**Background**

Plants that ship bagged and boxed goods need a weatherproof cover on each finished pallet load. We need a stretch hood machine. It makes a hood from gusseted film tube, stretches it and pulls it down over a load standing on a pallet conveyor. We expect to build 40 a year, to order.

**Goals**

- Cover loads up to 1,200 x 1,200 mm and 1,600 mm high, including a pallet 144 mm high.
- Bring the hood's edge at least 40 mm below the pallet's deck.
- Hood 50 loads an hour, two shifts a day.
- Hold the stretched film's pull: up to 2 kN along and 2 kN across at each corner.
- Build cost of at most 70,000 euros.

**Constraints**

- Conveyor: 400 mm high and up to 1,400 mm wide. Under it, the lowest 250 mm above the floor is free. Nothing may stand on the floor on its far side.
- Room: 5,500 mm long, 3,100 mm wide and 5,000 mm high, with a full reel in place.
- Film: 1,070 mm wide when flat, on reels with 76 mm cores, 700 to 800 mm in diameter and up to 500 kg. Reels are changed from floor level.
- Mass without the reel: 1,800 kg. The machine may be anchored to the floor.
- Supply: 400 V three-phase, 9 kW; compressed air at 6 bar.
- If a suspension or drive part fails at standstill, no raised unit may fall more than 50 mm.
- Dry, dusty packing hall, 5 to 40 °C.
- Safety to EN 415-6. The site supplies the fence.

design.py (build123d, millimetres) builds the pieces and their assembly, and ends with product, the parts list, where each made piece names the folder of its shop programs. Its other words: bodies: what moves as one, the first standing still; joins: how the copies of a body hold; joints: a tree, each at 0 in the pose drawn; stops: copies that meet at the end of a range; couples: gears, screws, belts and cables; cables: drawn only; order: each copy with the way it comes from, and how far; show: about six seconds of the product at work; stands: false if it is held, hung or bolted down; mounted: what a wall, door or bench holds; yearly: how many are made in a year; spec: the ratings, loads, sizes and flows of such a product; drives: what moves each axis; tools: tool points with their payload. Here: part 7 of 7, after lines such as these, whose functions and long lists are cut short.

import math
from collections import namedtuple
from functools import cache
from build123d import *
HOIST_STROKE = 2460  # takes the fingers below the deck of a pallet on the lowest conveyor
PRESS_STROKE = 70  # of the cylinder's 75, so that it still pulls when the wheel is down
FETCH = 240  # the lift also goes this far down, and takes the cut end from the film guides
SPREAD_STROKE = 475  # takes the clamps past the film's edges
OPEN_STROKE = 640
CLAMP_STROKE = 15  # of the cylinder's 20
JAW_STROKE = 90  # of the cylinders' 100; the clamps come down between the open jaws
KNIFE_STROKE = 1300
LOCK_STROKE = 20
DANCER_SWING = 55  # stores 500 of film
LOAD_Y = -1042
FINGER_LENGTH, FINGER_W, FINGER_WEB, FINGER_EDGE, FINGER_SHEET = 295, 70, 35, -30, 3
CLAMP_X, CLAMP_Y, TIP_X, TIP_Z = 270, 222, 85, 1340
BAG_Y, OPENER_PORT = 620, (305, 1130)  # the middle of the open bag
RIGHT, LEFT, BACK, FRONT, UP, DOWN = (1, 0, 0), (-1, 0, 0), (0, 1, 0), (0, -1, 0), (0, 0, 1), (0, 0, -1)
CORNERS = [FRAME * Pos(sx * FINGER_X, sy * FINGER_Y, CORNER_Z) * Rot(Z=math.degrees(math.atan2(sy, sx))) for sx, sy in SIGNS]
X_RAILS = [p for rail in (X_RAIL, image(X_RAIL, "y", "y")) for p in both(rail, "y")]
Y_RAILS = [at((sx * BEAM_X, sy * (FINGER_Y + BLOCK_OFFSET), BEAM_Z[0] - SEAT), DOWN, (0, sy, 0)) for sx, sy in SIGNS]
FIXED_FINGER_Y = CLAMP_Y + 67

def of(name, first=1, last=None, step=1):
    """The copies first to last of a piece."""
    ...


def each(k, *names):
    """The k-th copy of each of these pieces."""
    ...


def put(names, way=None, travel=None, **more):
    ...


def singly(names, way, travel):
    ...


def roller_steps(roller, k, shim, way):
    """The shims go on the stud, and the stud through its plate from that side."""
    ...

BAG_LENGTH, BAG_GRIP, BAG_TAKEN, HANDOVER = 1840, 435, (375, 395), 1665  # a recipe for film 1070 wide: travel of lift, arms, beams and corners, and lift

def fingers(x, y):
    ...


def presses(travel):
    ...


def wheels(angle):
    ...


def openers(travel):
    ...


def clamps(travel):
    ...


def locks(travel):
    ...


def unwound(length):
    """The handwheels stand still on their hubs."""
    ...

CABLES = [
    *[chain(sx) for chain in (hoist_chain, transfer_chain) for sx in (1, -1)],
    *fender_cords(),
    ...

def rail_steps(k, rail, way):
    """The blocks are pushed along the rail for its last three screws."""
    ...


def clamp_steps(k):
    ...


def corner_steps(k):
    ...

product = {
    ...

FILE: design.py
    # The conveyor carries the pallet. A finger carries its share of the hood's weight, and the film's pull on it is the stretch drives' force
    "tools": [{"on": f"Finger-{k}", "at": list((corner * Pos(0, 0, -FINGER_LENGTH)).position), "payload_kg": 5} for k, corner in enumerate(CORNERS, 1)]
    + [{"on": "Fixed finger-1", "at": [TIP_X, FIXED_FINGER_Y, TIP_Z], "payload_kg": 3}],
    "cables": CABLES,
    # Weldments are coated before their rivet nuts go in. The open chains, cords and cables are laid before the skins go on, which these steps leave out
    "order": [
        {"group": "sealer frame", "steps": [
            put(["Rear tie-1"]), put(["Tie plate-1"], RIGHT, 10), put(["Tie plate-2"], LEFT, 10), put(of("Sealer cheek", 1, 2), UP, 10), put(["Jaw beam-1"], FRONT, 120),
            put(["Anvil beam-1"], BACK, 120), put(of("Jaw seat", 1, 2), UP, 10), put(of("Knife seat", 1, 2), BACK, 110), put(of("Drum lug", 1, 2), BACK, 140),
            put(of("Table arm", 1, 2), FRONT, 230), put(of("Table bar", 1, 2), UP, 50), put(["Table sheet-1"], UP, 60), put(["Table sheet-2"], DOWN, 70),
            put(of("Rivet nut", 1, 4), FRONT, 30),
        ]},
        put(["@sealer frame"]), put(of("Bag tray", 1, 2), FRONT, 20), put(of("Tray screw", 1, 4), FRONT, 30), put(["Heater bar-1"], FRONT, 20),
        put(of("Heater bar screw", 1, 4), BACK, 30), put(["Heater band-1"], FRONT, 40), put(["Heater band screw-1"], RIGHT, 40), put(["Heater band screw-2"], LEFT, 40),
        put(["Knife cylinder-1", "Knife slider-1"], BACK, 110), put(of("Knife cylinder screw", 1, 4), DOWN, 60), put(["Blade-1"], DOWN, 20),
        put(of("Blade screw", 1, 2), DOWN, 20),
        {"group": "jaw unit", "steps": [
            put(["Seal jaw-1"]), put(["Jaw cylinder-1", "Jaw yoke-1"], FRONT, 10), put(["Jaw cylinder-2", "Jaw yoke-2"], FRONT, 10),
            put(of("Seal jaw screw", 1, 4), BACK, 40), put(["Seal strip-1"], BACK, 10),
        ]},
        put(["@jaw unit"], UP, 80), put(of("Jaw cylinder screw", 1, 4), UP, 80), put(["Feed motor axle-1", "Feed motor drum-1"], FRONT, 330),
        put(of("Feed roller screw", 1, 3, 2), BACK, 30),
        {"group": "nip unit", "steps": [
            put(["Nip roller axle-1", "Nip roller-1"]), put(["Nip cylinder-1", "Nip yoke-1"], FRONT, 50), put(["Nip cylinder-2", "Nip yoke-2"], FRONT, 50),
            put(of("Feed roller screw", 2, 4, 2), BACK, 40),
        ]},
        put(["@nip unit"], FRONT, 250), put(of("Nip cylinder screw", 1, 2), LEFT, 60), put(of("Nip cylinder screw", 3, 4), RIGHT, 60),
        put(of("Gusset plough", 1, 2), FRONT, 270), put(of("Plough screw", 1, 2), RIGHT, 30), put(of("Plough screw", 3, 4), LEFT, 30),
        put(["Upper film guide-1"], BACK, 160), put(["Upper film guide-2"], FRONT, 220), put(["Lower film guide-1"], FRONT, 80),
        put(of("Film guide screw", 1, 6), RIGHT, 30), put(of("Film guide screw", 7, 12), LEFT, 30), *singly(of("Film guide nut", 3, 6), LEFT, 20),
        *singly(of("Film guide nut", 9, 12), RIGHT, 20), put(["Film guide nut-1"], LEFT, 20), put(["Film guide nut-7"], RIGHT, 20),
        *[put([f"Film guide nut-{k}"], path=[[-60 * sx, 0, 0], [0, 40, 0], [0, 0, -330]]) for k, sx in ((2, 1), (8, -1))],
        {"group": "hoist base", "steps": [
            put(["Front tie-1"]), put(["Tie plate-3"], RIGHT, 10), put(["Tie plate-4"], LEFT, 10), put(["Hoist motor plate-1"], BACK, 20),
            put(of("Hoist bearing plate", 1, 2), BACK, 20), put(["Box shelf-1"], UP, 10), put(["Tee post-1"], UP, 10), put(["Tee bar-1"], UP, 10),
            put(of("Tee gusset", 1, 2), FRONT, 30), put(["Sensor stalk-1"], UP, 10), put(of("Buffer post", 1, 2), UP, 10), put(of("Buffer cap", 1, 2), UP, 10),
            put(of("Rivet nut", 5, 8), BACK, 30),
        ]},
        put(["@hoist base"], FRONT, 20), put(of("Tray screw", 5, 8), BACK, 30), put(of("Hoist buffer", 1, 2), UP, 20),
        {"group": "hoist drive", "steps": [
            put(["Hoist motor-1", "Hoist output-1"]), put(["Hoist shaft-1"], LEFT, 1170), put(["Hoist bearing-1", "Hoist bearing ring-1"], RIGHT, 130),
            put(["Hoist bearing-2", "Hoist bearing ring-2"], LEFT, 130), put(["Hoist sprocket-1"], RIGHT, 70), put(["Hoist sprocket-2"], LEFT, 70),
            put(of("Hoist pin", 1, 2), FRONT, 100),
        ]},
        put(["@hoist drive"], UP, 270), put(of("Hoist motor screw", 1, 4), FRONT, 50), put(of("Hoist bearing screw", 1, 4), RIGHT, 40),
        put(of("Hoist bearing screw", 5, 8), LEFT, 40), put(["Set screw-1"], UP, 20), put(["Set screw-2"], DOWN, 20),
        put(["Hoist terminal box-1"], UP, 10), put(of("Short box screw", 1, 2), UP, 20),
        put(["Photocell-1"], UP, 30),
        {"group": "far side", "steps": [
            put(["Far base channel-1"]), put(["Base web-1"], LEFT, 10), put(["Base cap-1"], BACK, 10), put(["Leg plate-1"], FRONT, 10), put(["Leg lug-1"], FRONT, 10),
            put(["Foot bracket-1"], LEFT, 10), put(["Foot bracket-3"], LEFT, 10), put(of("Foot rib", 1, 5, 2), LEFT, 100), put(["Dancer bracket-1"], LEFT, 10),
            put(["Front post-1"], UP, 10),
            put(["Rear post-1"], UP, 10), put(["Front stud-1"], UP, 10), put(["Rear stud-1"], UP, 10), put(["Middle rung-1"], RIGHT, 90),
            put(["Upper rung-1"], RIGHT, 90), put(["Far top beam-1"], UP, 10), put(["Rung-1"], RIGHT, 90), put(["Top cap-1"], FRONT, 10), put(["Top cap-3"], BACK, 10),
            put(["Hoist guide-1"], LEFT, 20), put(["Lift guide-1"], LEFT, 20), put(["Stop plate-1"], LEFT, 40), put(of("Axle boss", 1, 3, 2), RIGHT, 90),
            put(["Safety rack-1"], FRONT, 10),
            put(["Idler plate-1"], LEFT, 20), put(["Reel arm-1"], BACK, 10), put(["Reel arm cap-1"], BACK, 10), put(["Reel tie-1"], BACK, 10),
            put(["Reel post-1"], RIGHT, 80), put(["Reel brace-1"], RIGHT, 70), put(["Reel stub-1"], LEFT, 20), put(["Reel shelf-1"], UP, 10),
            put(["Spindle housing-1"], UP, 10), put(["Housing cap-1"], UP, 10), put(["Earth stud-1"], LEFT, 10), put(of("Rivet nut", 9, 14), RIGHT, 30),
            put([*of("Rivet nut", 15, 61), *of("Rivet nut", 68, 78)], RIGHT, 30), put([*of("Rivet nut", 62, 67), *of("Rivet nut", 79, 85)], LEFT, 30),
            put(of("Rivet nut", 86, 93), FRONT, 30), put(of("Rivet nut", 94, 96), BACK, 30), put(of("Rivet nut", 179, 180), LEFT, 30),
        ]},
        put(["@far side"], RIGHT, 10),
        {"group": "near side", "steps": [
            put(["Base channel-1"]), put(["Base web-2"], RIGHT, 10), put(["Base cap-2"], BACK, 10), put(["Leg plate-2"], FRONT, 10), put(["Leg lug-2"], FRONT, 10),
            put(["Foot bracket-2"], RIGHT, 10), put(["Foot bracket-4"], RIGHT, 10), put(of("Foot rib", 2, 6, 2), RIGHT, 100), put(["Dancer bracket-2"], RIGHT, 10),
            put(["Near front post-1"], UP, 10),
            put(["Near rear post-1"], UP, 10), put(["Near front stud-1"], UP, 10), put(["Near rear stud-1"], UP, 10), put(["Near middle rung-1"], RIGHT, 90),
            put(["Near upper rung-1"], RIGHT, 90), put(["Near top beam-1"], UP, 10), put(["Rung-2"], RIGHT, 90), put(["Top cap-2"], FRONT, 10),
            put(["Top cap-4"], BACK, 10), put(["Hoist guide-2"], RIGHT, 20), put(["Lift guide-2"], RIGHT, 20), put(["Stop plate-2"], RIGHT, 40), put(of("Axle boss", 2, 4, 2), LEFT, 90),
            put(["Safety rack-2"], FRONT, 10), put(["Idler plate-2"], RIGHT, 20), put(["Reel arm-2"], BACK, 10), put(["Reel arm cap-2"], BACK, 10),
            put(["Reel tie-2"], BACK, 10), put(["Reel post-2"], RIGHT, 80), put(["Reel brace-2"], RIGHT, 70), put(["Reel stub-2"], RIGHT, 20),
            put(["Reel shelf-2"], UP, 10), put(["Spindle housing-2"], UP, 10), put(["Housing cap-2"], UP, 10), put(["Torque plate-1"], LEFT, 20),
            put([*of("Rivet nut", 97, 143), *of("Rivet nut", 150, 160)], LEFT, 30), put([*of("Rivet nut", 144, 149), *of("Rivet nut", 161, 167)], RIGHT, 30),
            put(of("Rivet nut", 168, 175), FRONT, 30), put(of("Rivet nut", 176, 178), BACK, 30), put(of("Rivet nut", 181, 182), RIGHT, 30),
        ]},
        put(["@near side"], LEFT, 10), put(of("Low tie screw", 1, 8), RIGHT, 30), put(of("Low tie screw", 9, 16), LEFT, 30), put(of("Foot stem", 1, 4), UP, 70),
        put(of("Jack nut", 1, 4), DOWN, 50), put(of("Foot nut", 1, 4), DOWN, 30), put(of("Floor plate", 1, 4), DOWN, 20), put(of("Foot nut", 5, 8), UP, 80), put(of("Leg stem", 1, 2), DOWN, 60),
        put(of("Jack nut", 5, 6), DOWN, 120), put(of("Foot nut", 9, 10), DOWN, 30), put(of("Foot pad", 1, 2), DOWN, 20), put(of("Foot nut", 11, 12), UP, 40), put(of("Buffer", 1, 2), UP, 20),
        put(of("Cable grommet", 1, 2), UP, 20), put(["Cable grommet-3"], DOWN, 20), put(["Cable grommet-4"], LEFT, 20), put(["Cable entry-1"], LEFT, 20),
        put(["Column liner-1"], LEFT, 20), put(["Column liner-2"], RIGHT, 20), put(of("Liner screw", 1, 6), LEFT, 30), put(of("Liner screw", 7, 12), RIGHT, 30),
        put(["Cable grommet-5"], LEFT, 20), put(["Cable grommet-6"], RIGHT, 20), put(["Cam strip-1"], LEFT, 20), put(["Cam strip-2"], RIGHT, 20),
        put(of("Cam strip screw", 1, 4), LEFT, 30), put(of("Cam strip screw", 5, 8), RIGHT, 30), put(["Switch bar-1"], LEFT, 10), put(["Switch bar-2"], RIGHT, 10),
        put(of("Switch bar screw", 1, 3), LEFT, 30), put(of("Switch bar screw", 4, 6), RIGHT, 30), put(of("Limit switch", 1, 4), RIGHT, 10),
        put(of("Limit switch screw", 1, 8), RIGHT, 50),
        {"group": "film lift", "steps": [
            {"group": "lift frame", "steps": [
                put(["Crossbar-1"]), put(["Lift plate-1"], RIGHT, 10), put(["Lift plate-2"], LEFT, 10), put(of("Rail seat", 1, 2), FRONT, 20),
                put(of("Rail stop", 1, 4), FRONT, 20), put(["Lift cam-1"], DOWN, 100),
                put(["Spread motor post-1"], DOWN, 10), put(["Spread bearing post-1"], DOWN, 10), put(["Earth stud-2"], DOWN, 10), put(of("Rivet nut", 183, 184), DOWN, 30),
            ]},
            put(["@lift frame"]), *[step for k in range(1, 5) for step in roller_steps("Roller", k, k, RIGHT if k % 2 else LEFT)],
            put(["Roller nut-1", "Roller nut-3"], LEFT, 30),

            put(["Roller nut-2", "Roller nut-4"], RIGHT, 30), put(["Junction box-1"], DOWN, 10), put(of("Box screw", 1, 2), DOWN, 30), put(["Chain clamp-1"], RIGHT, 10),
            put(["Chain clamp-2"], LEFT, 10), put(["Chain comb-1"], RIGHT, 30), put(["Chain comb-2"], LEFT, 30), put(of("Chain clamp screw", 1, 2), LEFT, 30),
            put(of("Chain clamp screw", 3, 4), RIGHT, 30), put(["Rail-1", "Rail block-1"], FRONT, 50), put(["Rail-2", "Rail block-2"], FRONT, 50),
            put(of("Rail screw", 1, 6), FRONT, 50), put(of("Rail screw", 7, 8), FRONT, 70, aside={"Rail block-1": [200, 0, 0]}), put(of("Rail screw", 9, 14), FRONT, 50),
            put(of("Rail screw", 15, 16), FRONT, 70, aside={"Rail block-2": [-200, 0, 0]}),
            {"group": "far arm", "steps": [
                put(["Arm root-1"]), put(["Arm fork-1"], BACK, 10), put(["Opening arm-1"], FRONT, 10), put(["Arm flag-1"], FRONT, 10), put(["Clamp seat-1"], LEFT, 10),
            ]},
            put(["@far arm"], FRONT, 10),
            {"group": "near arm", "steps": [
                put(["Arm root-2"]), put(["Arm fork-2"], BACK, 10), put(["Opening arm-2"], FRONT, 10), put(["Arm flag-2"], FRONT, 10), put(["Clamp seat-2"], RIGHT, 10),
            ]},
            put(["@near arm"], FRONT, 10), put(["Arm screw-1"], path=[[0, -30, 0], [-70, 0, 0], [0, -1150, 0]]),
            put(["Arm screw-2"], path=[[0, -30, 0], [-70, 0, 0], [0, -1150, 0]]), put(["Arm screw-3"], FRONT, 30), put(["Arm screw-4"], FRONT, 30),
            put(["Arm screw-5"], path=[[0, -30, 0], [70, 0, 0], [0, -1150, 0]]), put(["Arm screw-6"], path=[[0, -30, 0], [70, 0, 0], [0, -1150, 0]]),
            put(["Arm screw-7"], FRONT, 30), put(["Arm screw-8"], FRONT, 30), put(of("Hose grommet", 1, 2), DOWN, 20),
            {"group": "spread drive", "steps": [
                put(["Spread screw-1", *of("Spread nut", 1, 2)]), put(["Screw bearing-1", "Screw bearing ring-1"], LEFT, 40), put(["Set screw-3"], UP, 20),
                put(["Spread motor-1", "Spread output-1"], RIGHT, 90),
            ]},
            put(["@spread drive"], DOWN, 90), put(of("Spread motor screw", 1, 4), RIGHT, 30), put(["Screw bearing screw-1"], RIGHT, 30),
            put(["Screw bearing screw-2"], RIGHT, 30), put(["Screw bearing screw-3"], RIGHT, 30), put(["Screw bearing screw-4"], RIGHT, 30),
            put(of("Ball nut screw", 1, 2), LEFT, 30), put(of("Ball nut screw", 3, 4), RIGHT, 30), put(["Opener cylinder-1", "Opener slider-1"], LEFT, 60),
            put(["Opener cylinder-2", "Opener slider-2"], RIGHT, 60), put(of("Opener screw", 1, 4), LEFT, 60), put(of("Opener screw", 5, 8), RIGHT, 60),
            put(of("Opener nut", 1, 4), RIGHT, 20), put(of("Opener nut", 5, 8), LEFT, 20),
            *[step for k in (1, 2, 3, 4) for step in clamp_steps(k)],
        ]},
        put(["@film lift"], UP, 2900), put(["Light idler sleeve-1", "Light idler-1"], DOWN, 80), put(["Light idler sleeve-2", "Light idler-2"], DOWN, 80),
        put(["Idler screw-1"], LEFT, 80), put(["Idler screw-2"], RIGHT, 80), put(["Chain nut-1"], RIGHT, 30), put(["Chain nut-2"], LEFT, 30),
        {"group": "lift drive", "steps": [
            {"group": "top rear", "steps": [
                put(["Top rear tie-1"]), put(["Top rear plate-1"], RIGHT, 10), put(["Top rear plate-2"], LEFT, 10), put(of("Lift motor plate", 1, 2), FRONT, 20),
                put(of("Stop plate", 3, 4), DOWN, 10),
            ]},
            put(["@top rear"]), put(of("Buffer", 3, 4), DOWN, 20), put(["Lift motor-1", "Lift output-1"], LEFT, 40), put(of("Gearbox screw", 1, 4), RIGHT, 30),
            put(["Lift motor-2", "Lift output-2"], LEFT, 40), put(of("Gearbox screw", 21, 24), RIGHT, 30),
            put(["Lift shaft-1"], LEFT, 1930), put(["Light sprocket-1"], RIGHT, 100), put(["Light sprocket-2"], LEFT, 100), put(of("Shaft pin", 1, 2), UP, 80),
            put(["Shaft bearing-1", "Shaft bearing ring-1"], RIGHT, 50), put(["Shaft bearing-2", "Shaft bearing ring-2"], LEFT, 50),
            put(["Set screw-4"], UP, 20), put(["Set screw-5"], DOWN, 20),
        ]},
        put(["@lift drive"], BACK, 220), put(of("Rear tie screw", 1, 4), RIGHT, 30), put(of("Rear tie screw", 5, 8), LEFT, 30),
        put(of("Lift bearing screw", 1, 4), RIGHT, 40), put(of("Lift bearing screw", 5, 8), LEFT, 40), put(["Bearing nut-1"], LEFT, 23),
        put(["Bearing nut-2"], path=[[-23, 0, 0], [0, 30, 0], [0, 0, 200]]), put(["Bearing nut-3"], LEFT, 23), put(["Bearing nut-4"], LEFT, 23),
        put(["Bearing nut-5"], RIGHT, 23), put(["Bearing nut-6"], RIGHT, 23), put(["Bearing nut-7"], RIGHT, 23),
        put(["Bearing nut-8"], path=[[23, 0, 0], [0, 30, 0], [0, 0, 200]]), put(of("Lift chain", 1, 2), in_place="wound"),
        {"group": "carriage", "steps": [
            {"group": "carriage frame", "steps": [
                put(["Carriage beam-1"]), put(["Carriage plate-1"], RIGHT, 10), put(["Carriage plate-2"], LEFT, 10), put(["Carriage tie-1"], DOWN, 100),
                put(["Transfer motor plate-1"], UP, 10), put(["Chain lug-1"], RIGHT, 10), put(["Chain lug-2"], LEFT, 10), put(["Chain lug-3"], RIGHT, 10),
                put(["Chain lug-4"], LEFT, 10), put(["Carriage rib-1"], RIGHT, 20), put(["Carriage rib-2"], LEFT, 20), put(["Pin boss-1", "Pin boss-4"], LEFT, 10),
                put(of("Pin boss", 2, 3), RIGHT, 10), put(of("Buffer pad", 1, 2), UP, 10), put(["Hoist cam-1"], LEFT, 10), put(["Reflector lug-1"], FRONT, 10), put(["Reflector rod-1"], DOWN, 10),
                put(["Cable saddle-1"], RIGHT, 10), put(["Cable saddle-2"], LEFT, 10), put(["Sensor target-1"], RIGHT, 10),
                put(["Sensor target-2"], LEFT, 10), put(["Earth stud-3"], RIGHT, 10), put(["Transfer stop-1"], LEFT, 10), put(["Transfer stop-2"], RIGHT, 10),
            ]},
            put(["@carriage frame"]), put(["Reflector-1"], DOWN, 200), put(of("Transfer sensor", 1, 2), RIGHT, 30), put(of("Sensor nut", 1, 2), LEFT, 10),
            put(of("Top buffer", 1, 2), UP, 20), put(of("Chain nut", 3, 4), UP, 10),
            put(of("Chain nut", 5, 6), DOWN, 10), put(of("Chain tensioner", 1, 2), UP, 60), put(of("Chain tensioner", 3, 4), DOWN, 60),
            put(of("Chain nut", 7, 8), DOWN, 30), put(of("Chain nut", 9, 10), UP, 30),
            *[step for k in range(5, 9) for step in roller_steps("Roller", k, k, RIGHT if k % 2 else LEFT)],
            *[step for k in range(1, 7) for step in roller_steps("Track roller", k, k + 8, LEFT if k % 2 else RIGHT)],
            put(["Roller nut-5", "Roller nut-7", *of("Roller nut", 10, 14, 2)], LEFT, 30),
            put(["Roller nut-6", *of("Roller nut", 8, 9), "Roller nut-11", "Roller nut-13"], RIGHT, 30), put(["Carriage terminal box-1"], RIGHT, 10),
            put(["Hose grommet-3"], RIGHT, 20), put(of("Short box screw", 3, 4), RIGHT, 20),
            {"group": "far lock", "steps": [put(["Lock cylinder-1", "Lock pin-1"]), put(["Lock bolt-1"], RIGHT, 20)]},
            {"group": "near lock", "steps": [put(["Lock cylinder-2", "Lock pin-2"]), put(["Lock bolt-2"], LEFT, 20)]},
            put(["@far lock"], LEFT, 70), put(["@near lock"], RIGHT, 70), put(of("Lock screw", 1, 4), LEFT, 80), put(of("Lock screw", 5, 8), RIGHT, 80),
            {"group": "transfer drive", "steps": [
                put(["Transfer motor-1", "Transfer output-1"]), put(["Transfer shaft-1"], RIGHT, 300), put(["Light sprocket-3"], RIGHT, 140),
                put(["Light sprocket-4"], LEFT, 140), put(of("Shaft pin", 3, 4), FRONT, 80),
            ]},
            put(["@transfer drive"], UP, 130), put(of("Gearbox screw", 5, 8), RIGHT, 30), put(["Shaft bearing-3", "Shaft bearing ring-3"], RIGHT, 50),
            put(["Shaft bearing-4", "Shaft bearing ring-4"], LEFT, 50), put(["Set screw-6"], UP, 20), put(["Set screw-7"], DOWN, 20),
            put(of("Transfer bearing screw", 1, 4), RIGHT, 40), put(of("Transfer bearing screw", 5, 8), LEFT, 40), put(["Bearing nut-9"], LEFT, 30),
            put(["Bearing nut-10"], LEFT, 30), put(["Bearing nut-11"], LEFT, 30), put(["Bearing nut-12"], LEFT, 30), put(["Bearing nut-13"], RIGHT, 30),
            put(["Bearing nut-14"], RIGHT, 30), put(["Bearing nut-15"], RIGHT, 30), put(["Bearing nut-16"], RIGHT, 30),
        ]},
        put(["@carriage"], UP, 1170),
        {"group": "top tie", "steps": [
            put(["Top tie-1"]), put(["Top tie plate-1"], RIGHT, 10), put(["Top tie plate-2"], LEFT, 10), put(["Top tie lip-1"], FRONT, 20),
        ]},
        put(["@top tie"], UP, 170), put(of("Top tie screw", 1, 3), RIGHT, 30), put(of("Top tie screw", 4, 6), LEFT, 30),
        *[put(each(k, "Hoist idler sleeve", "Hoist idler"), UP, 70) for k in (1, 2, 3, 4)], put(["Idler axle-1", "Idler axle-3"], RIGHT, 150),
        put(["Idler axle-2", "Idler axle-4"], LEFT, 150), put(of("Idler washer", 1, 3, 2), LEFT, 30), put(of("Idler washer", 2, 4, 2), RIGHT, 30),
        put(["Idler nut-1", "Idler nut-3"], LEFT, 30), put(["Idler nut-2", "Idler nut-4"], RIGHT, 30),
        put(of("Height sensor", 1, 2), UP, 140), put(of("Box screw", 3, 4), LEFT, 30), put(of("Box screw", 5, 6), RIGHT, 30),
        {"group": "stretch frame", "steps": [
            {"group": "frame weldment", "steps": [
                put(["Front member-1"]), put(["Frame web-1"], RIGHT, 10), put(["Frame web-2"], LEFT, 10), put(["Rear member-1"], BACK, 100),
                put(["Frame track-1"], RIGHT, 10), put(["Frame track-2"], LEFT, 10), put(["Frame box-1"], RIGHT, 10), put(["Near frame box-1"], LEFT, 10),
                put(of("Track ramp", 1, 7, 2), RIGHT, 60), put(of("Track ramp", 2, 8, 2), LEFT, 60), put(of("Stretch rail seat", 1, 4), UP, 10),
                put(of("Rail stop", 5, 12), UP, 20), put(of("X motor post", 1, 2), UP, 90), put(of("X bearing post", 1, 2), UP, 90),
                put(of("Frame cord post", 1, 2), DOWN, 120), put(of("Probe rod", 1, 2), DOWN, 10), put(of("Rivet nut", 185, 188), DOWN, 30),
                put(of("Rivet nut", 189, 194), FRONT, 30), put([*of("Large rivet nut", 1, 3), *of("Large rivet nut", 7, 9)], RIGHT, 30),
                put([*of("Large rivet nut", 4, 6), *of("Large rivet nut", 10, 12)], LEFT, 30),
            ]},
            put(["@frame weldment"]), put(of("Track screw", 1, 11), RIGHT, 40), put(of("Track screw", 12, 22), LEFT, 40), put(of("Track nut", 1, 11), LEFT, 20),
            put(of("Track nut", 12, 22), RIGHT, 20), *[step for k, rail in enumerate(X_RAILS, 1) for step in rail_steps(k, rail, UP)],
            {"group": "far beam", "steps": [
                {"group": "far beam weldment", "steps": [
                    put(["Stretch beam-1"]), put(["Beam end-1"], BACK, 10), put(["Beam end-3"], FRONT, 10), put(["Saddle-1"], BACK, 10), put(["Saddle-3"], FRONT, 10),
                    put(["Saddle fork-1", "Saddle fork-3"], UP, 10), put(of("Stretch rail seat", 5, 7, 2), DOWN, 10),
                    put([*of("Rail stop", 13, 14), *of("Rail stop", 17, 18)], DOWN, 20), put(["Y motor plate-1"], FRONT, 20),
                    put(["Loop mast-1"], UP, 10), put(["Beam cord post-1"], LEFT, 20), put(["Cord stay-1"], RIGHT, 100),
                ]},
                put(["@far beam weldment"]), *rail_steps(5, Y_RAILS[0], DOWN), *rail_steps(7, Y_RAILS[2], DOWN), *corner_steps(1), *corner_steps(3),
                {"group": "far y screw", "steps": [
                    put(["Y screw-1", "Y nut-1", "Y nut-3"]), put(["Screw bearing-2", "Screw bearing ring-2"], BACK, 40),
                    put(["Screw bearing-4", "Screw bearing ring-4"], FRONT, 150), put(["Set screw-8", "Set screw-10"], UP, 20),
                ]},
                put(["@far y screw"], path=[[0, 0, 55], [-220, 0, 0]]), *singly(of("Screw bearing screw", 5, 8), FRONT, 90), *singly(of("Screw bearing screw", 13, 16), BACK, 90),
                put(of("Ball nut screw", 5, 6), FRONT, 30), put(of("Ball nut screw", 9, 10), BACK, 30),
            ]},
            put(["@far beam"], path=[[0, 0, 5], [-120, 0, 0], [0, 0, 700]]),
            {"group": "near beam", "steps": [
                {"group": "near beam weldment", "steps": [
                    put(["Stretch beam-2"]), put(["Beam end-2"], BACK, 10), put(["Beam end-4"], FRONT, 10), put(["Saddle-2"], BACK, 10), put(["Saddle-4"], FRONT, 10),
                    put(["Saddle fork-2", "Saddle fork-4"], UP, 10), put(of("Stretch rail seat", 6, 8, 2), DOWN, 10),
                    put([*of("Rail stop", 15, 16), *of("Rail stop", 19, 20)], DOWN, 20), put(["Y motor plate-2"], FRONT, 20),
                    put(["Loop mast-2"], UP, 10), put(["Beam cord post-2"], RIGHT, 20), put(["Cord stay-2"], LEFT, 100),
                ]},
                put(["@near beam weldment"]), *rail_steps(6, Y_RAILS[1], DOWN), *rail_steps(8, Y_RAILS[3], DOWN), *corner_steps(2), *corner_steps(4),
                {"group": "near y screw", "steps": [
                    put(["Y screw-2", "Y nut-2", "Y nut-4"]), put(["Screw bearing-3", "Screw bearing ring-3"], BACK, 40),
                    put(["Screw bearing-5", "Screw bearing ring-5"], FRONT, 150), put(["Set screw-9", "Set screw-11"], UP, 20),
                ]},
                put(["@near y screw"], path=[[0, 0, 55], [220, 0, 0]]), *singly(of("Screw bearing screw", 9, 12), FRONT, 90), *singly(of("Screw bearing screw", 17, 20), BACK, 90),
                put(of("Ball nut screw", 7, 8), FRONT, 30),
                put(of("Ball nut screw", 11, 12), BACK, 30),
            ]},
            put(["@near beam"], path=[[0, 0, 5], [120, 0, 0], [0, 0, 700]]), put(of("Saddle screw", 1, 32), UP, 40), put(of("Y coupling", 1, 2), FRONT, 100), put(["Y motor-1", "Y output-1"], FRONT, 60),
            put(["Y motor-2", "Y output-2"], FRONT, 60), put(of("Y motor screw", 1, 8), FRONT, 300),
            {"group": "front x drive", "steps": [
                put(["X screw-1", *of("X nut", 3, 4)]), put(["Screw bearing-6", "Screw bearing ring-6"], LEFT, 40), put(["Set screw-12"], UP, 20),
                put(["X motor-1", "X output-1"], RIGHT, 130),
            ]},
            put(["@front x drive"], UP, 110),
            {"group": "rear x drive", "steps": [
                put(["X screw-2", *of("X nut", 1, 2)]), put(["Screw bearing-7", "Screw bearing ring-7"], RIGHT, 40), put(["Set screw-13"], UP, 20),
                put(["X motor-2", "X output-2"], LEFT, 130),
            ]},
            put(["@rear x drive"], UP, 110), put(of("Gearbox screw", 9, 12), RIGHT, 30), put(of("Gearbox screw", 13, 16), LEFT, 30),
            *singly(of("Screw bearing screw", 21, 24), RIGHT, 90), *singly(of("Screw bearing screw", 25, 28), LEFT, 90),
            put([*of("Ball nut screw", 13, 14), *of("Ball nut screw", 17, 18)], LEFT, 30), put([*of("Ball nut screw", 15, 16), *of("Ball nut screw", 19, 20)], RIGHT, 30),
            {"group": "nose wall", "steps": [
                put(["Nose wall-1"]), put(of("Loop post", 1, 2), FRONT, 10), put(["Earth stud-4"], FRONT, 10), put(of("Rivet nut", 195, 198), UP, 30),
            ]},
            put(["@nose wall"], FRONT, 60), put(of("Nose screw", 1, 6), FRONT, 30),
            {"group": "far front horn", "steps": [
                put(["Front gusset-1"]), put(["Anchor lug-1"], LEFT, 10),
            ]},
            put(["@far front horn"], RIGHT, 10),
            {"group": "near front horn", "steps": [
                put(["Front gusset-2"]), put(["Anchor lug-2"], RIGHT, 10),
            ]},
            put(["@near front horn"], LEFT, 10),
            {"group": "far rear horn", "steps": [
                put(["Rear gusset-1"]), put(["Tensioner lug-1"], LEFT, 10),
            ]},
            put(["@far rear horn"], RIGHT, 10),
            {"group": "near rear horn", "steps": [
                put(["Rear gusset-2"]), put(["Tensioner lug-2"], RIGHT, 10),
            ]},
            put(["@near rear horn"], LEFT, 10), put(of("Frame gusset screw", 1, 3), RIGHT, 30), put(of("Frame gusset screw", 4, 6), LEFT, 30),
            put(of("Frame gusset screw", 7, 9), RIGHT, 30), put(of("Frame gusset screw", 10, 12), LEFT, 30), put(of("Chain anchor", 1, 2), BACK, 30),
            put(of("Chain nut", 11, 12), UP, 40), put(of("Chain tensioner", 5, 6), FRONT, 60), put(of("Chain nut", 13, 14), BACK, 40),
            put(of("Photocell", 2, 3), DOWN, 30),
            {"group": "nose cover", "steps": [
                put(["Nose front-1"]), put(["Nose floor-1"], BACK, 10), put(["Nose side-1"], RIGHT, 70), put(["Nose side-2"], LEFT, 70),
                put(of("Nose tab", 1, 2), BACK, 20), put(["Nose rim-1"], UP, 140), put(["Nose lid-1"], UP, 20), put(["Nose probe rod-1"], DOWN, 10), put(of("Board box lug", 1, 2), FRONT, 10),
                put(of("Standoff", 1, 4), FRONT, 20), put(of("Hose grommet", 4, 7), FRONT, 20), put(["Cable grommet-7"], UP, 20),
                put(of("Rivet nut", 199, 200), UP, 30), put(["Frame terminal box-1"], BACK, 270), put(of("Box screw", 7, 8), UP, 30),
            ]},
            put(["@nose cover"], FRONT, 40), put(of("Nose screw", 7, 10), DOWN, 30), put(of("Nose tab screw", 1, 2), BACK, 20), put(["Photocell-4"], DOWN, 30),
            put(["Sensor board-1"], FRONT, 10), put(of("Board screw", 1, 4), FRONT, 20), put(["Board box-1"], FRONT, 80),
            put(["Board box screw-1"], LEFT, 20), put(["Board box screw-2"], RIGHT, 20),
            {"group": "far loop", "steps": [
                put(["Loop tray-1"]), put(["Loop wall-1"], UP, 10),
            ]},
            put(["@far loop"], UP, 10),
            {"group": "near loop", "steps": [
                put(["Loop tray-2"]), put(["Loop wall-2"], UP, 10),
            ]},
            put(["@near loop"], UP, 10), put(of("Loop screw", 1, 4), UP, 30),
        ]},
        put(["@stretch frame"], FRONT, 980), put(of("Transfer buffer", 1, 2), FRONT, 20), put(of("Transfer buffer", 3, 4), BACK, 20),
        *singly(of("Frame dog", 1, 4), DOWN, 60), *singly(of("Dog screw", 1, 8), DOWN, 70),
        put(["Light idler sleeve-3", "Light idler-3"], LEFT, 10),
        put(["Light idler sleeve-4", "Light idler-4"], RIGHT, 10), put(["Light idler sleeve-5", "Light idler-5"], path=[[-10, 0, 0], [-30, 0, 0], [0, 2300, 0]]),
        put(["Light idler sleeve-6", "Light idler-6"], path=[[10, 0, 0], [30, 0, 0], [0, 2300, 0]]), put(["Idler screw-3", "Idler screw-5"], LEFT, 80),
        put(["Idler screw-4", "Idler screw-6"], RIGHT, 80), put(["Chain nut-15", "Chain nut-17"], RIGHT, 30), put(["Chain nut-16", "Chain nut-18"], LEFT, 30),
        put(["Film roller axle-1", "Film roller-1"], UP, 70), put(["Film roller axle-2", "Film roller-2"], BACK, 60),
        put(of("Film roller screw", 1, 2), RIGHT, 30), put(of("Film roller screw", 3, 4), LEFT, 30),
        {"group": "dancer", "steps": [
            {"group": "dancer frame", "steps": [put(["Dancer tie-1"]), put(["Dancer arm-1"], RIGHT, 10), put(["Dancer arm-2"], LEFT, 10)]},
            put(["@dancer frame"]), put(["Dancer bush-1"], RIGHT, 20), put(["Dancer bush-2"], LEFT, 20), put(["Dancer roller axle-1", "Dancer roller-1"], UP, 80),
            put(["Film roller screw-5"], RIGHT, 30), put(["Film roller screw-6"], LEFT, 30), put(["Dancer sensor-1"], LEFT, 10), put(of("Short box screw", 5, 6), LEFT, 20),
        ]},
        put(["@dancer"], BACK, 400), put(["Dancer pivot-1", *of("Dancer stop", 1, 2)], LEFT, 40), put(["Dancer pivot-2", *of("Dancer stop", 3, 4)], RIGHT, 40),
        put(of("Guard rail", 1, 3), BACK, 10), put(of("Rivet nut", 201, 212), BACK, 30), put(of("Guard rail screw", 1, 6), BACK, 50),
        put(["Rear guard-1"], BACK, 10), put(of("Guard washer", 1, 12), BACK, 10), put(of("Guard screw", 1, 12), BACK, 30),
        put(["Shaft bearing-5", "Shaft bearing ring-5"], UP, 120), put(["Shaft bearing-6", "Shaft bearing ring-6"], UP, 120),
        put(["Shaft bearing-7", "Shaft bearing ring-7"], RIGHT, 20), put(["Shaft bearing-8", "Shaft bearing ring-8"], UP, 120), put(["Reel bearing screw-1"], LEFT, 30),
        put(["Reel bearing screw-2"], LEFT, 30), put(["Reel bearing screw-3"], LEFT, 30), put(["Reel bearing screw-4"], LEFT, 30),
        put(["Reel bearing screw-13"], LEFT, 30), put(["Reel bearing screw-14"], LEFT, 30), put(["Reel bearing screw-15"], LEFT, 30),
        put(["Reel bearing screw-16"], LEFT, 30), put(["Reel bearing screw-5"], RIGHT, 30), put(["Reel bearing screw-6"], RIGHT, 30),
        put(["Reel bearing screw-7"], RIGHT, 30), put(["Reel bearing screw-8"], RIGHT, 30), put(["Reel bearing screw-9"], RIGHT, 30),
        put(["Reel bearing screw-10"], RIGHT, 30), put(["Reel bearing screw-11"], RIGHT, 30), put(["Reel bearing screw-12"], RIGHT, 30),
        put(["Reel motor-1", "Reel output-1"], BACK, 130), put(of("Gearbox screw", 17, 20), LEFT, 30), put(["Near spindle-1"], LEFT, 340),
        put(["Far spindle-1"], RIGHT, 200), put(["Set screw-14", "Set screw-16"], UP, 20), put(["Set screw-15", "Set screw-17"], DOWN, 20),
        put(["Chuck-1", "Chuck ring-1"], LEFT, 50), put(["Chuck-2", "Chuck ring-2"], RIGHT, 50), put(["Handwheel hub-1", "Handwheel-1"], RIGHT, 60),
        put(["Handwheel hub-2", "Handwheel-2"], LEFT, 60), put(of("Shaft pin", 5, 8), BACK, 120),
        {"group": "reel", "steps": [
            put(["Mandrel-1"]), put(["Film reel-1"], RIGHT, 1320),
        ]},
        put(["@reel"], UP, 100, aside={"Chuck ring-1": [38, 0, 0], "Chuck ring-2": [-38, 0, 0]}), put(["Rear skin-1"], RIGHT, 20), put(["Rear skin-2"], LEFT, 20),
        put(of("Skin screw", 1, 22), RIGHT, 30), put(of("Skin screw", 23, 44), LEFT, 30), put(of("Skin strip", 1, 3, 2), RIGHT, 10), put(of("Skin strip", 2, 4, 2), LEFT, 10),
        put(of("Rivet nut", 213, 215), RIGHT, 30), put(of("Rivet nut", 216, 218), LEFT, 30),
        {"group": "far skin", "steps": [
            put(["Far skin-1"]), put(["Far bulge-1"], RIGHT, 10), put(["Recess-1"], LEFT, 10),
        ]},
        put(["@far skin"], RIGHT, 20),
        {"group": "near skin", "steps": [
            put(["Near skin-1"]), put(["Near bulge-1"], LEFT, 10), put(["Near recess-1"], RIGHT, 10),
        ]},
        put(["@near skin"], LEFT, 20), put(of("Skin screw", 45, 65), RIGHT, 30), put(of("Skin screw", 66, 86), LEFT, 30), put(["Hatch-1"], RIGHT, 10),
        put(["Hatch-2"], LEFT, 10), put(of("Skin screw", 87, 90), RIGHT, 30), put(of("Skin screw", 91, 94), LEFT, 30), put(["Gusset-1"], RIGHT, 20),
        put(["Gusset-2"], LEFT, 20), put(of("Gusset screw", 1, 11), RIGHT, 30), put(of("Gusset screw", 12, 22), LEFT, 30), put(["Name plate-1"], RIGHT, 10),
        put(["Name plate-2"], LEFT, 10), put(of("Skin screw", 95, 97), RIGHT, 30), put(of("Skin screw", 98, 100), LEFT, 30),
        {"group": "far facing", "steps": [
            put(["Post facing-1"]), put(["Photocell rod-1"], FRONT, 10),
        ]},
        put(["@far facing"], RIGHT, 100),
        {"group": "near facing", "steps": [
            put(["Post facing-2"]), put(["Photocell rod-2"], FRONT, 10),
        ]},
        put(["@near facing"], LEFT, 100), put(of("Facing screw", 1, 4), FRONT, 30), put(of("Upper edge guard", 1, 2), FRONT, 20),
        put(of("Lower edge guard", 1, 2), FRONT, 20), put(of("Edge guard screw", 1, 8), FRONT, 30), put(of("Edge bracket", 1, 2), FRONT, 20),
        put(of("Edge bracket screw", 1, 4), FRONT, 30), put(["Pallet sensor-1"], RIGHT, 50), put(["Near pallet sensor-1"], LEFT, 50), put(of("Terminal box", 1, 2), RIGHT, 20),
        put(of("Box screw", 9, 10), RIGHT, 30), put(of("Box screw", 11, 12), RIGHT, 30), put(["Valve terminal-1"], RIGHT, 10), put(of("Box screw", 13, 14), RIGHT, 30),
        put(of("Cheek spacer", 1, 5, 2), RIGHT, 20), put(of("Cheek spacer", 2, 6, 2), LEFT, 20),
        {"group": "far cheek", "steps": [
            put(["Far cheek-1"]), put(["Cheek top-1"], (0, -0.581974, 1), 20),
        ]},
        put(["@far cheek"], RIGHT, 170),
        {"group": "near cheek", "steps": [
            put(["Near cheek-1"]), put(["Cheek top-2"], (0, -0.581974, 1), 20),
        ]},
        put(["@near cheek"], LEFT, 170), put(of("Cheek screw", 1, 3), RIGHT, 30), put(of("Cheek screw", 4, 6), LEFT, 30),
    ],
    "show": [
        {"move": {"spread": SPREAD_STROKE, **openers(OPEN_STROKE), **clamps(-CLAMP_STROKE), **fingers(*BAG_TAKEN), **presses(PRESS_STROKE), **locks(-LOCK_STROKE)}, "seconds": 0.6},
        {"move": {"film lift": -FETCH}, "seconds": 0.3},  # the clamps come down beside the cut end
        {"move": {"spread": BAG_GRIP}, "seconds": 0.2},  # and come in on its folds
        {"move": clamps(0), "seconds": 0.2},
        {"move": {"film lift": BAG_LENGTH, "dancer": DANCER_SWING / 2, **unwound(FETCH + BAG_LENGTH)}, "seconds": 0.7},
        {"move": {"seal": JAW_STROKE, "dancer": 0}, "seconds": 0.2},
        {"move": {"knife": KNIFE_STROKE}, "seconds": 0.3},
        {"move": {"seal": 0, "film lift": BAG_LENGTH + 150}, "seconds": 0.3},  # the sealed end leaves the jaws
        {"move": {**openers(0), "film lift": HANDOVER - 365}, "seconds": 0.4},
        {"move": {"transfer": BAG_Y - LOAD_Y, "knife": 0}, "seconds": 0.6},
        {"move": {"film lift": HANDOVER}, "seconds": 0.3},  # the bag's mouth goes up round the fingers, to 32 above the nip
        {"move": presses(0), "seconds": 0.2},
        {"move": clamps(-CLAMP_STROKE), "seconds": 0.1},
        {"move": {"film lift": 0, **wheels(720)}, "seconds": 0.6},
        {"move": {"transfer": 0, "spread": 0, **clamps(0)}, "seconds": 0.6},
        {"move": {**fingers(0, 0), **locks(0)}, "seconds": 0.4},
        {"move": {"hoist": -HOIST_STROKE, **wheels(0)}, "seconds": 0.9},
        {"move": {"hoist": 0}, "seconds": 0.6},
    ],
    "stands": False,
    "mounted": [*of("Floor plate", 1, 4), *of("Foot pad", 1, 2)],  # it must be anchored to the floor; the anchors, like the fence round the cell, belong to the site and are left out
    "spec": {"size": [2745, 4880, 4456], "grams": 1800000 + 375000, "volts": 400, "watts": 9000, "hot": {"Heater band-1": 200}},  # the machine, and the reel of film drawn in it
}
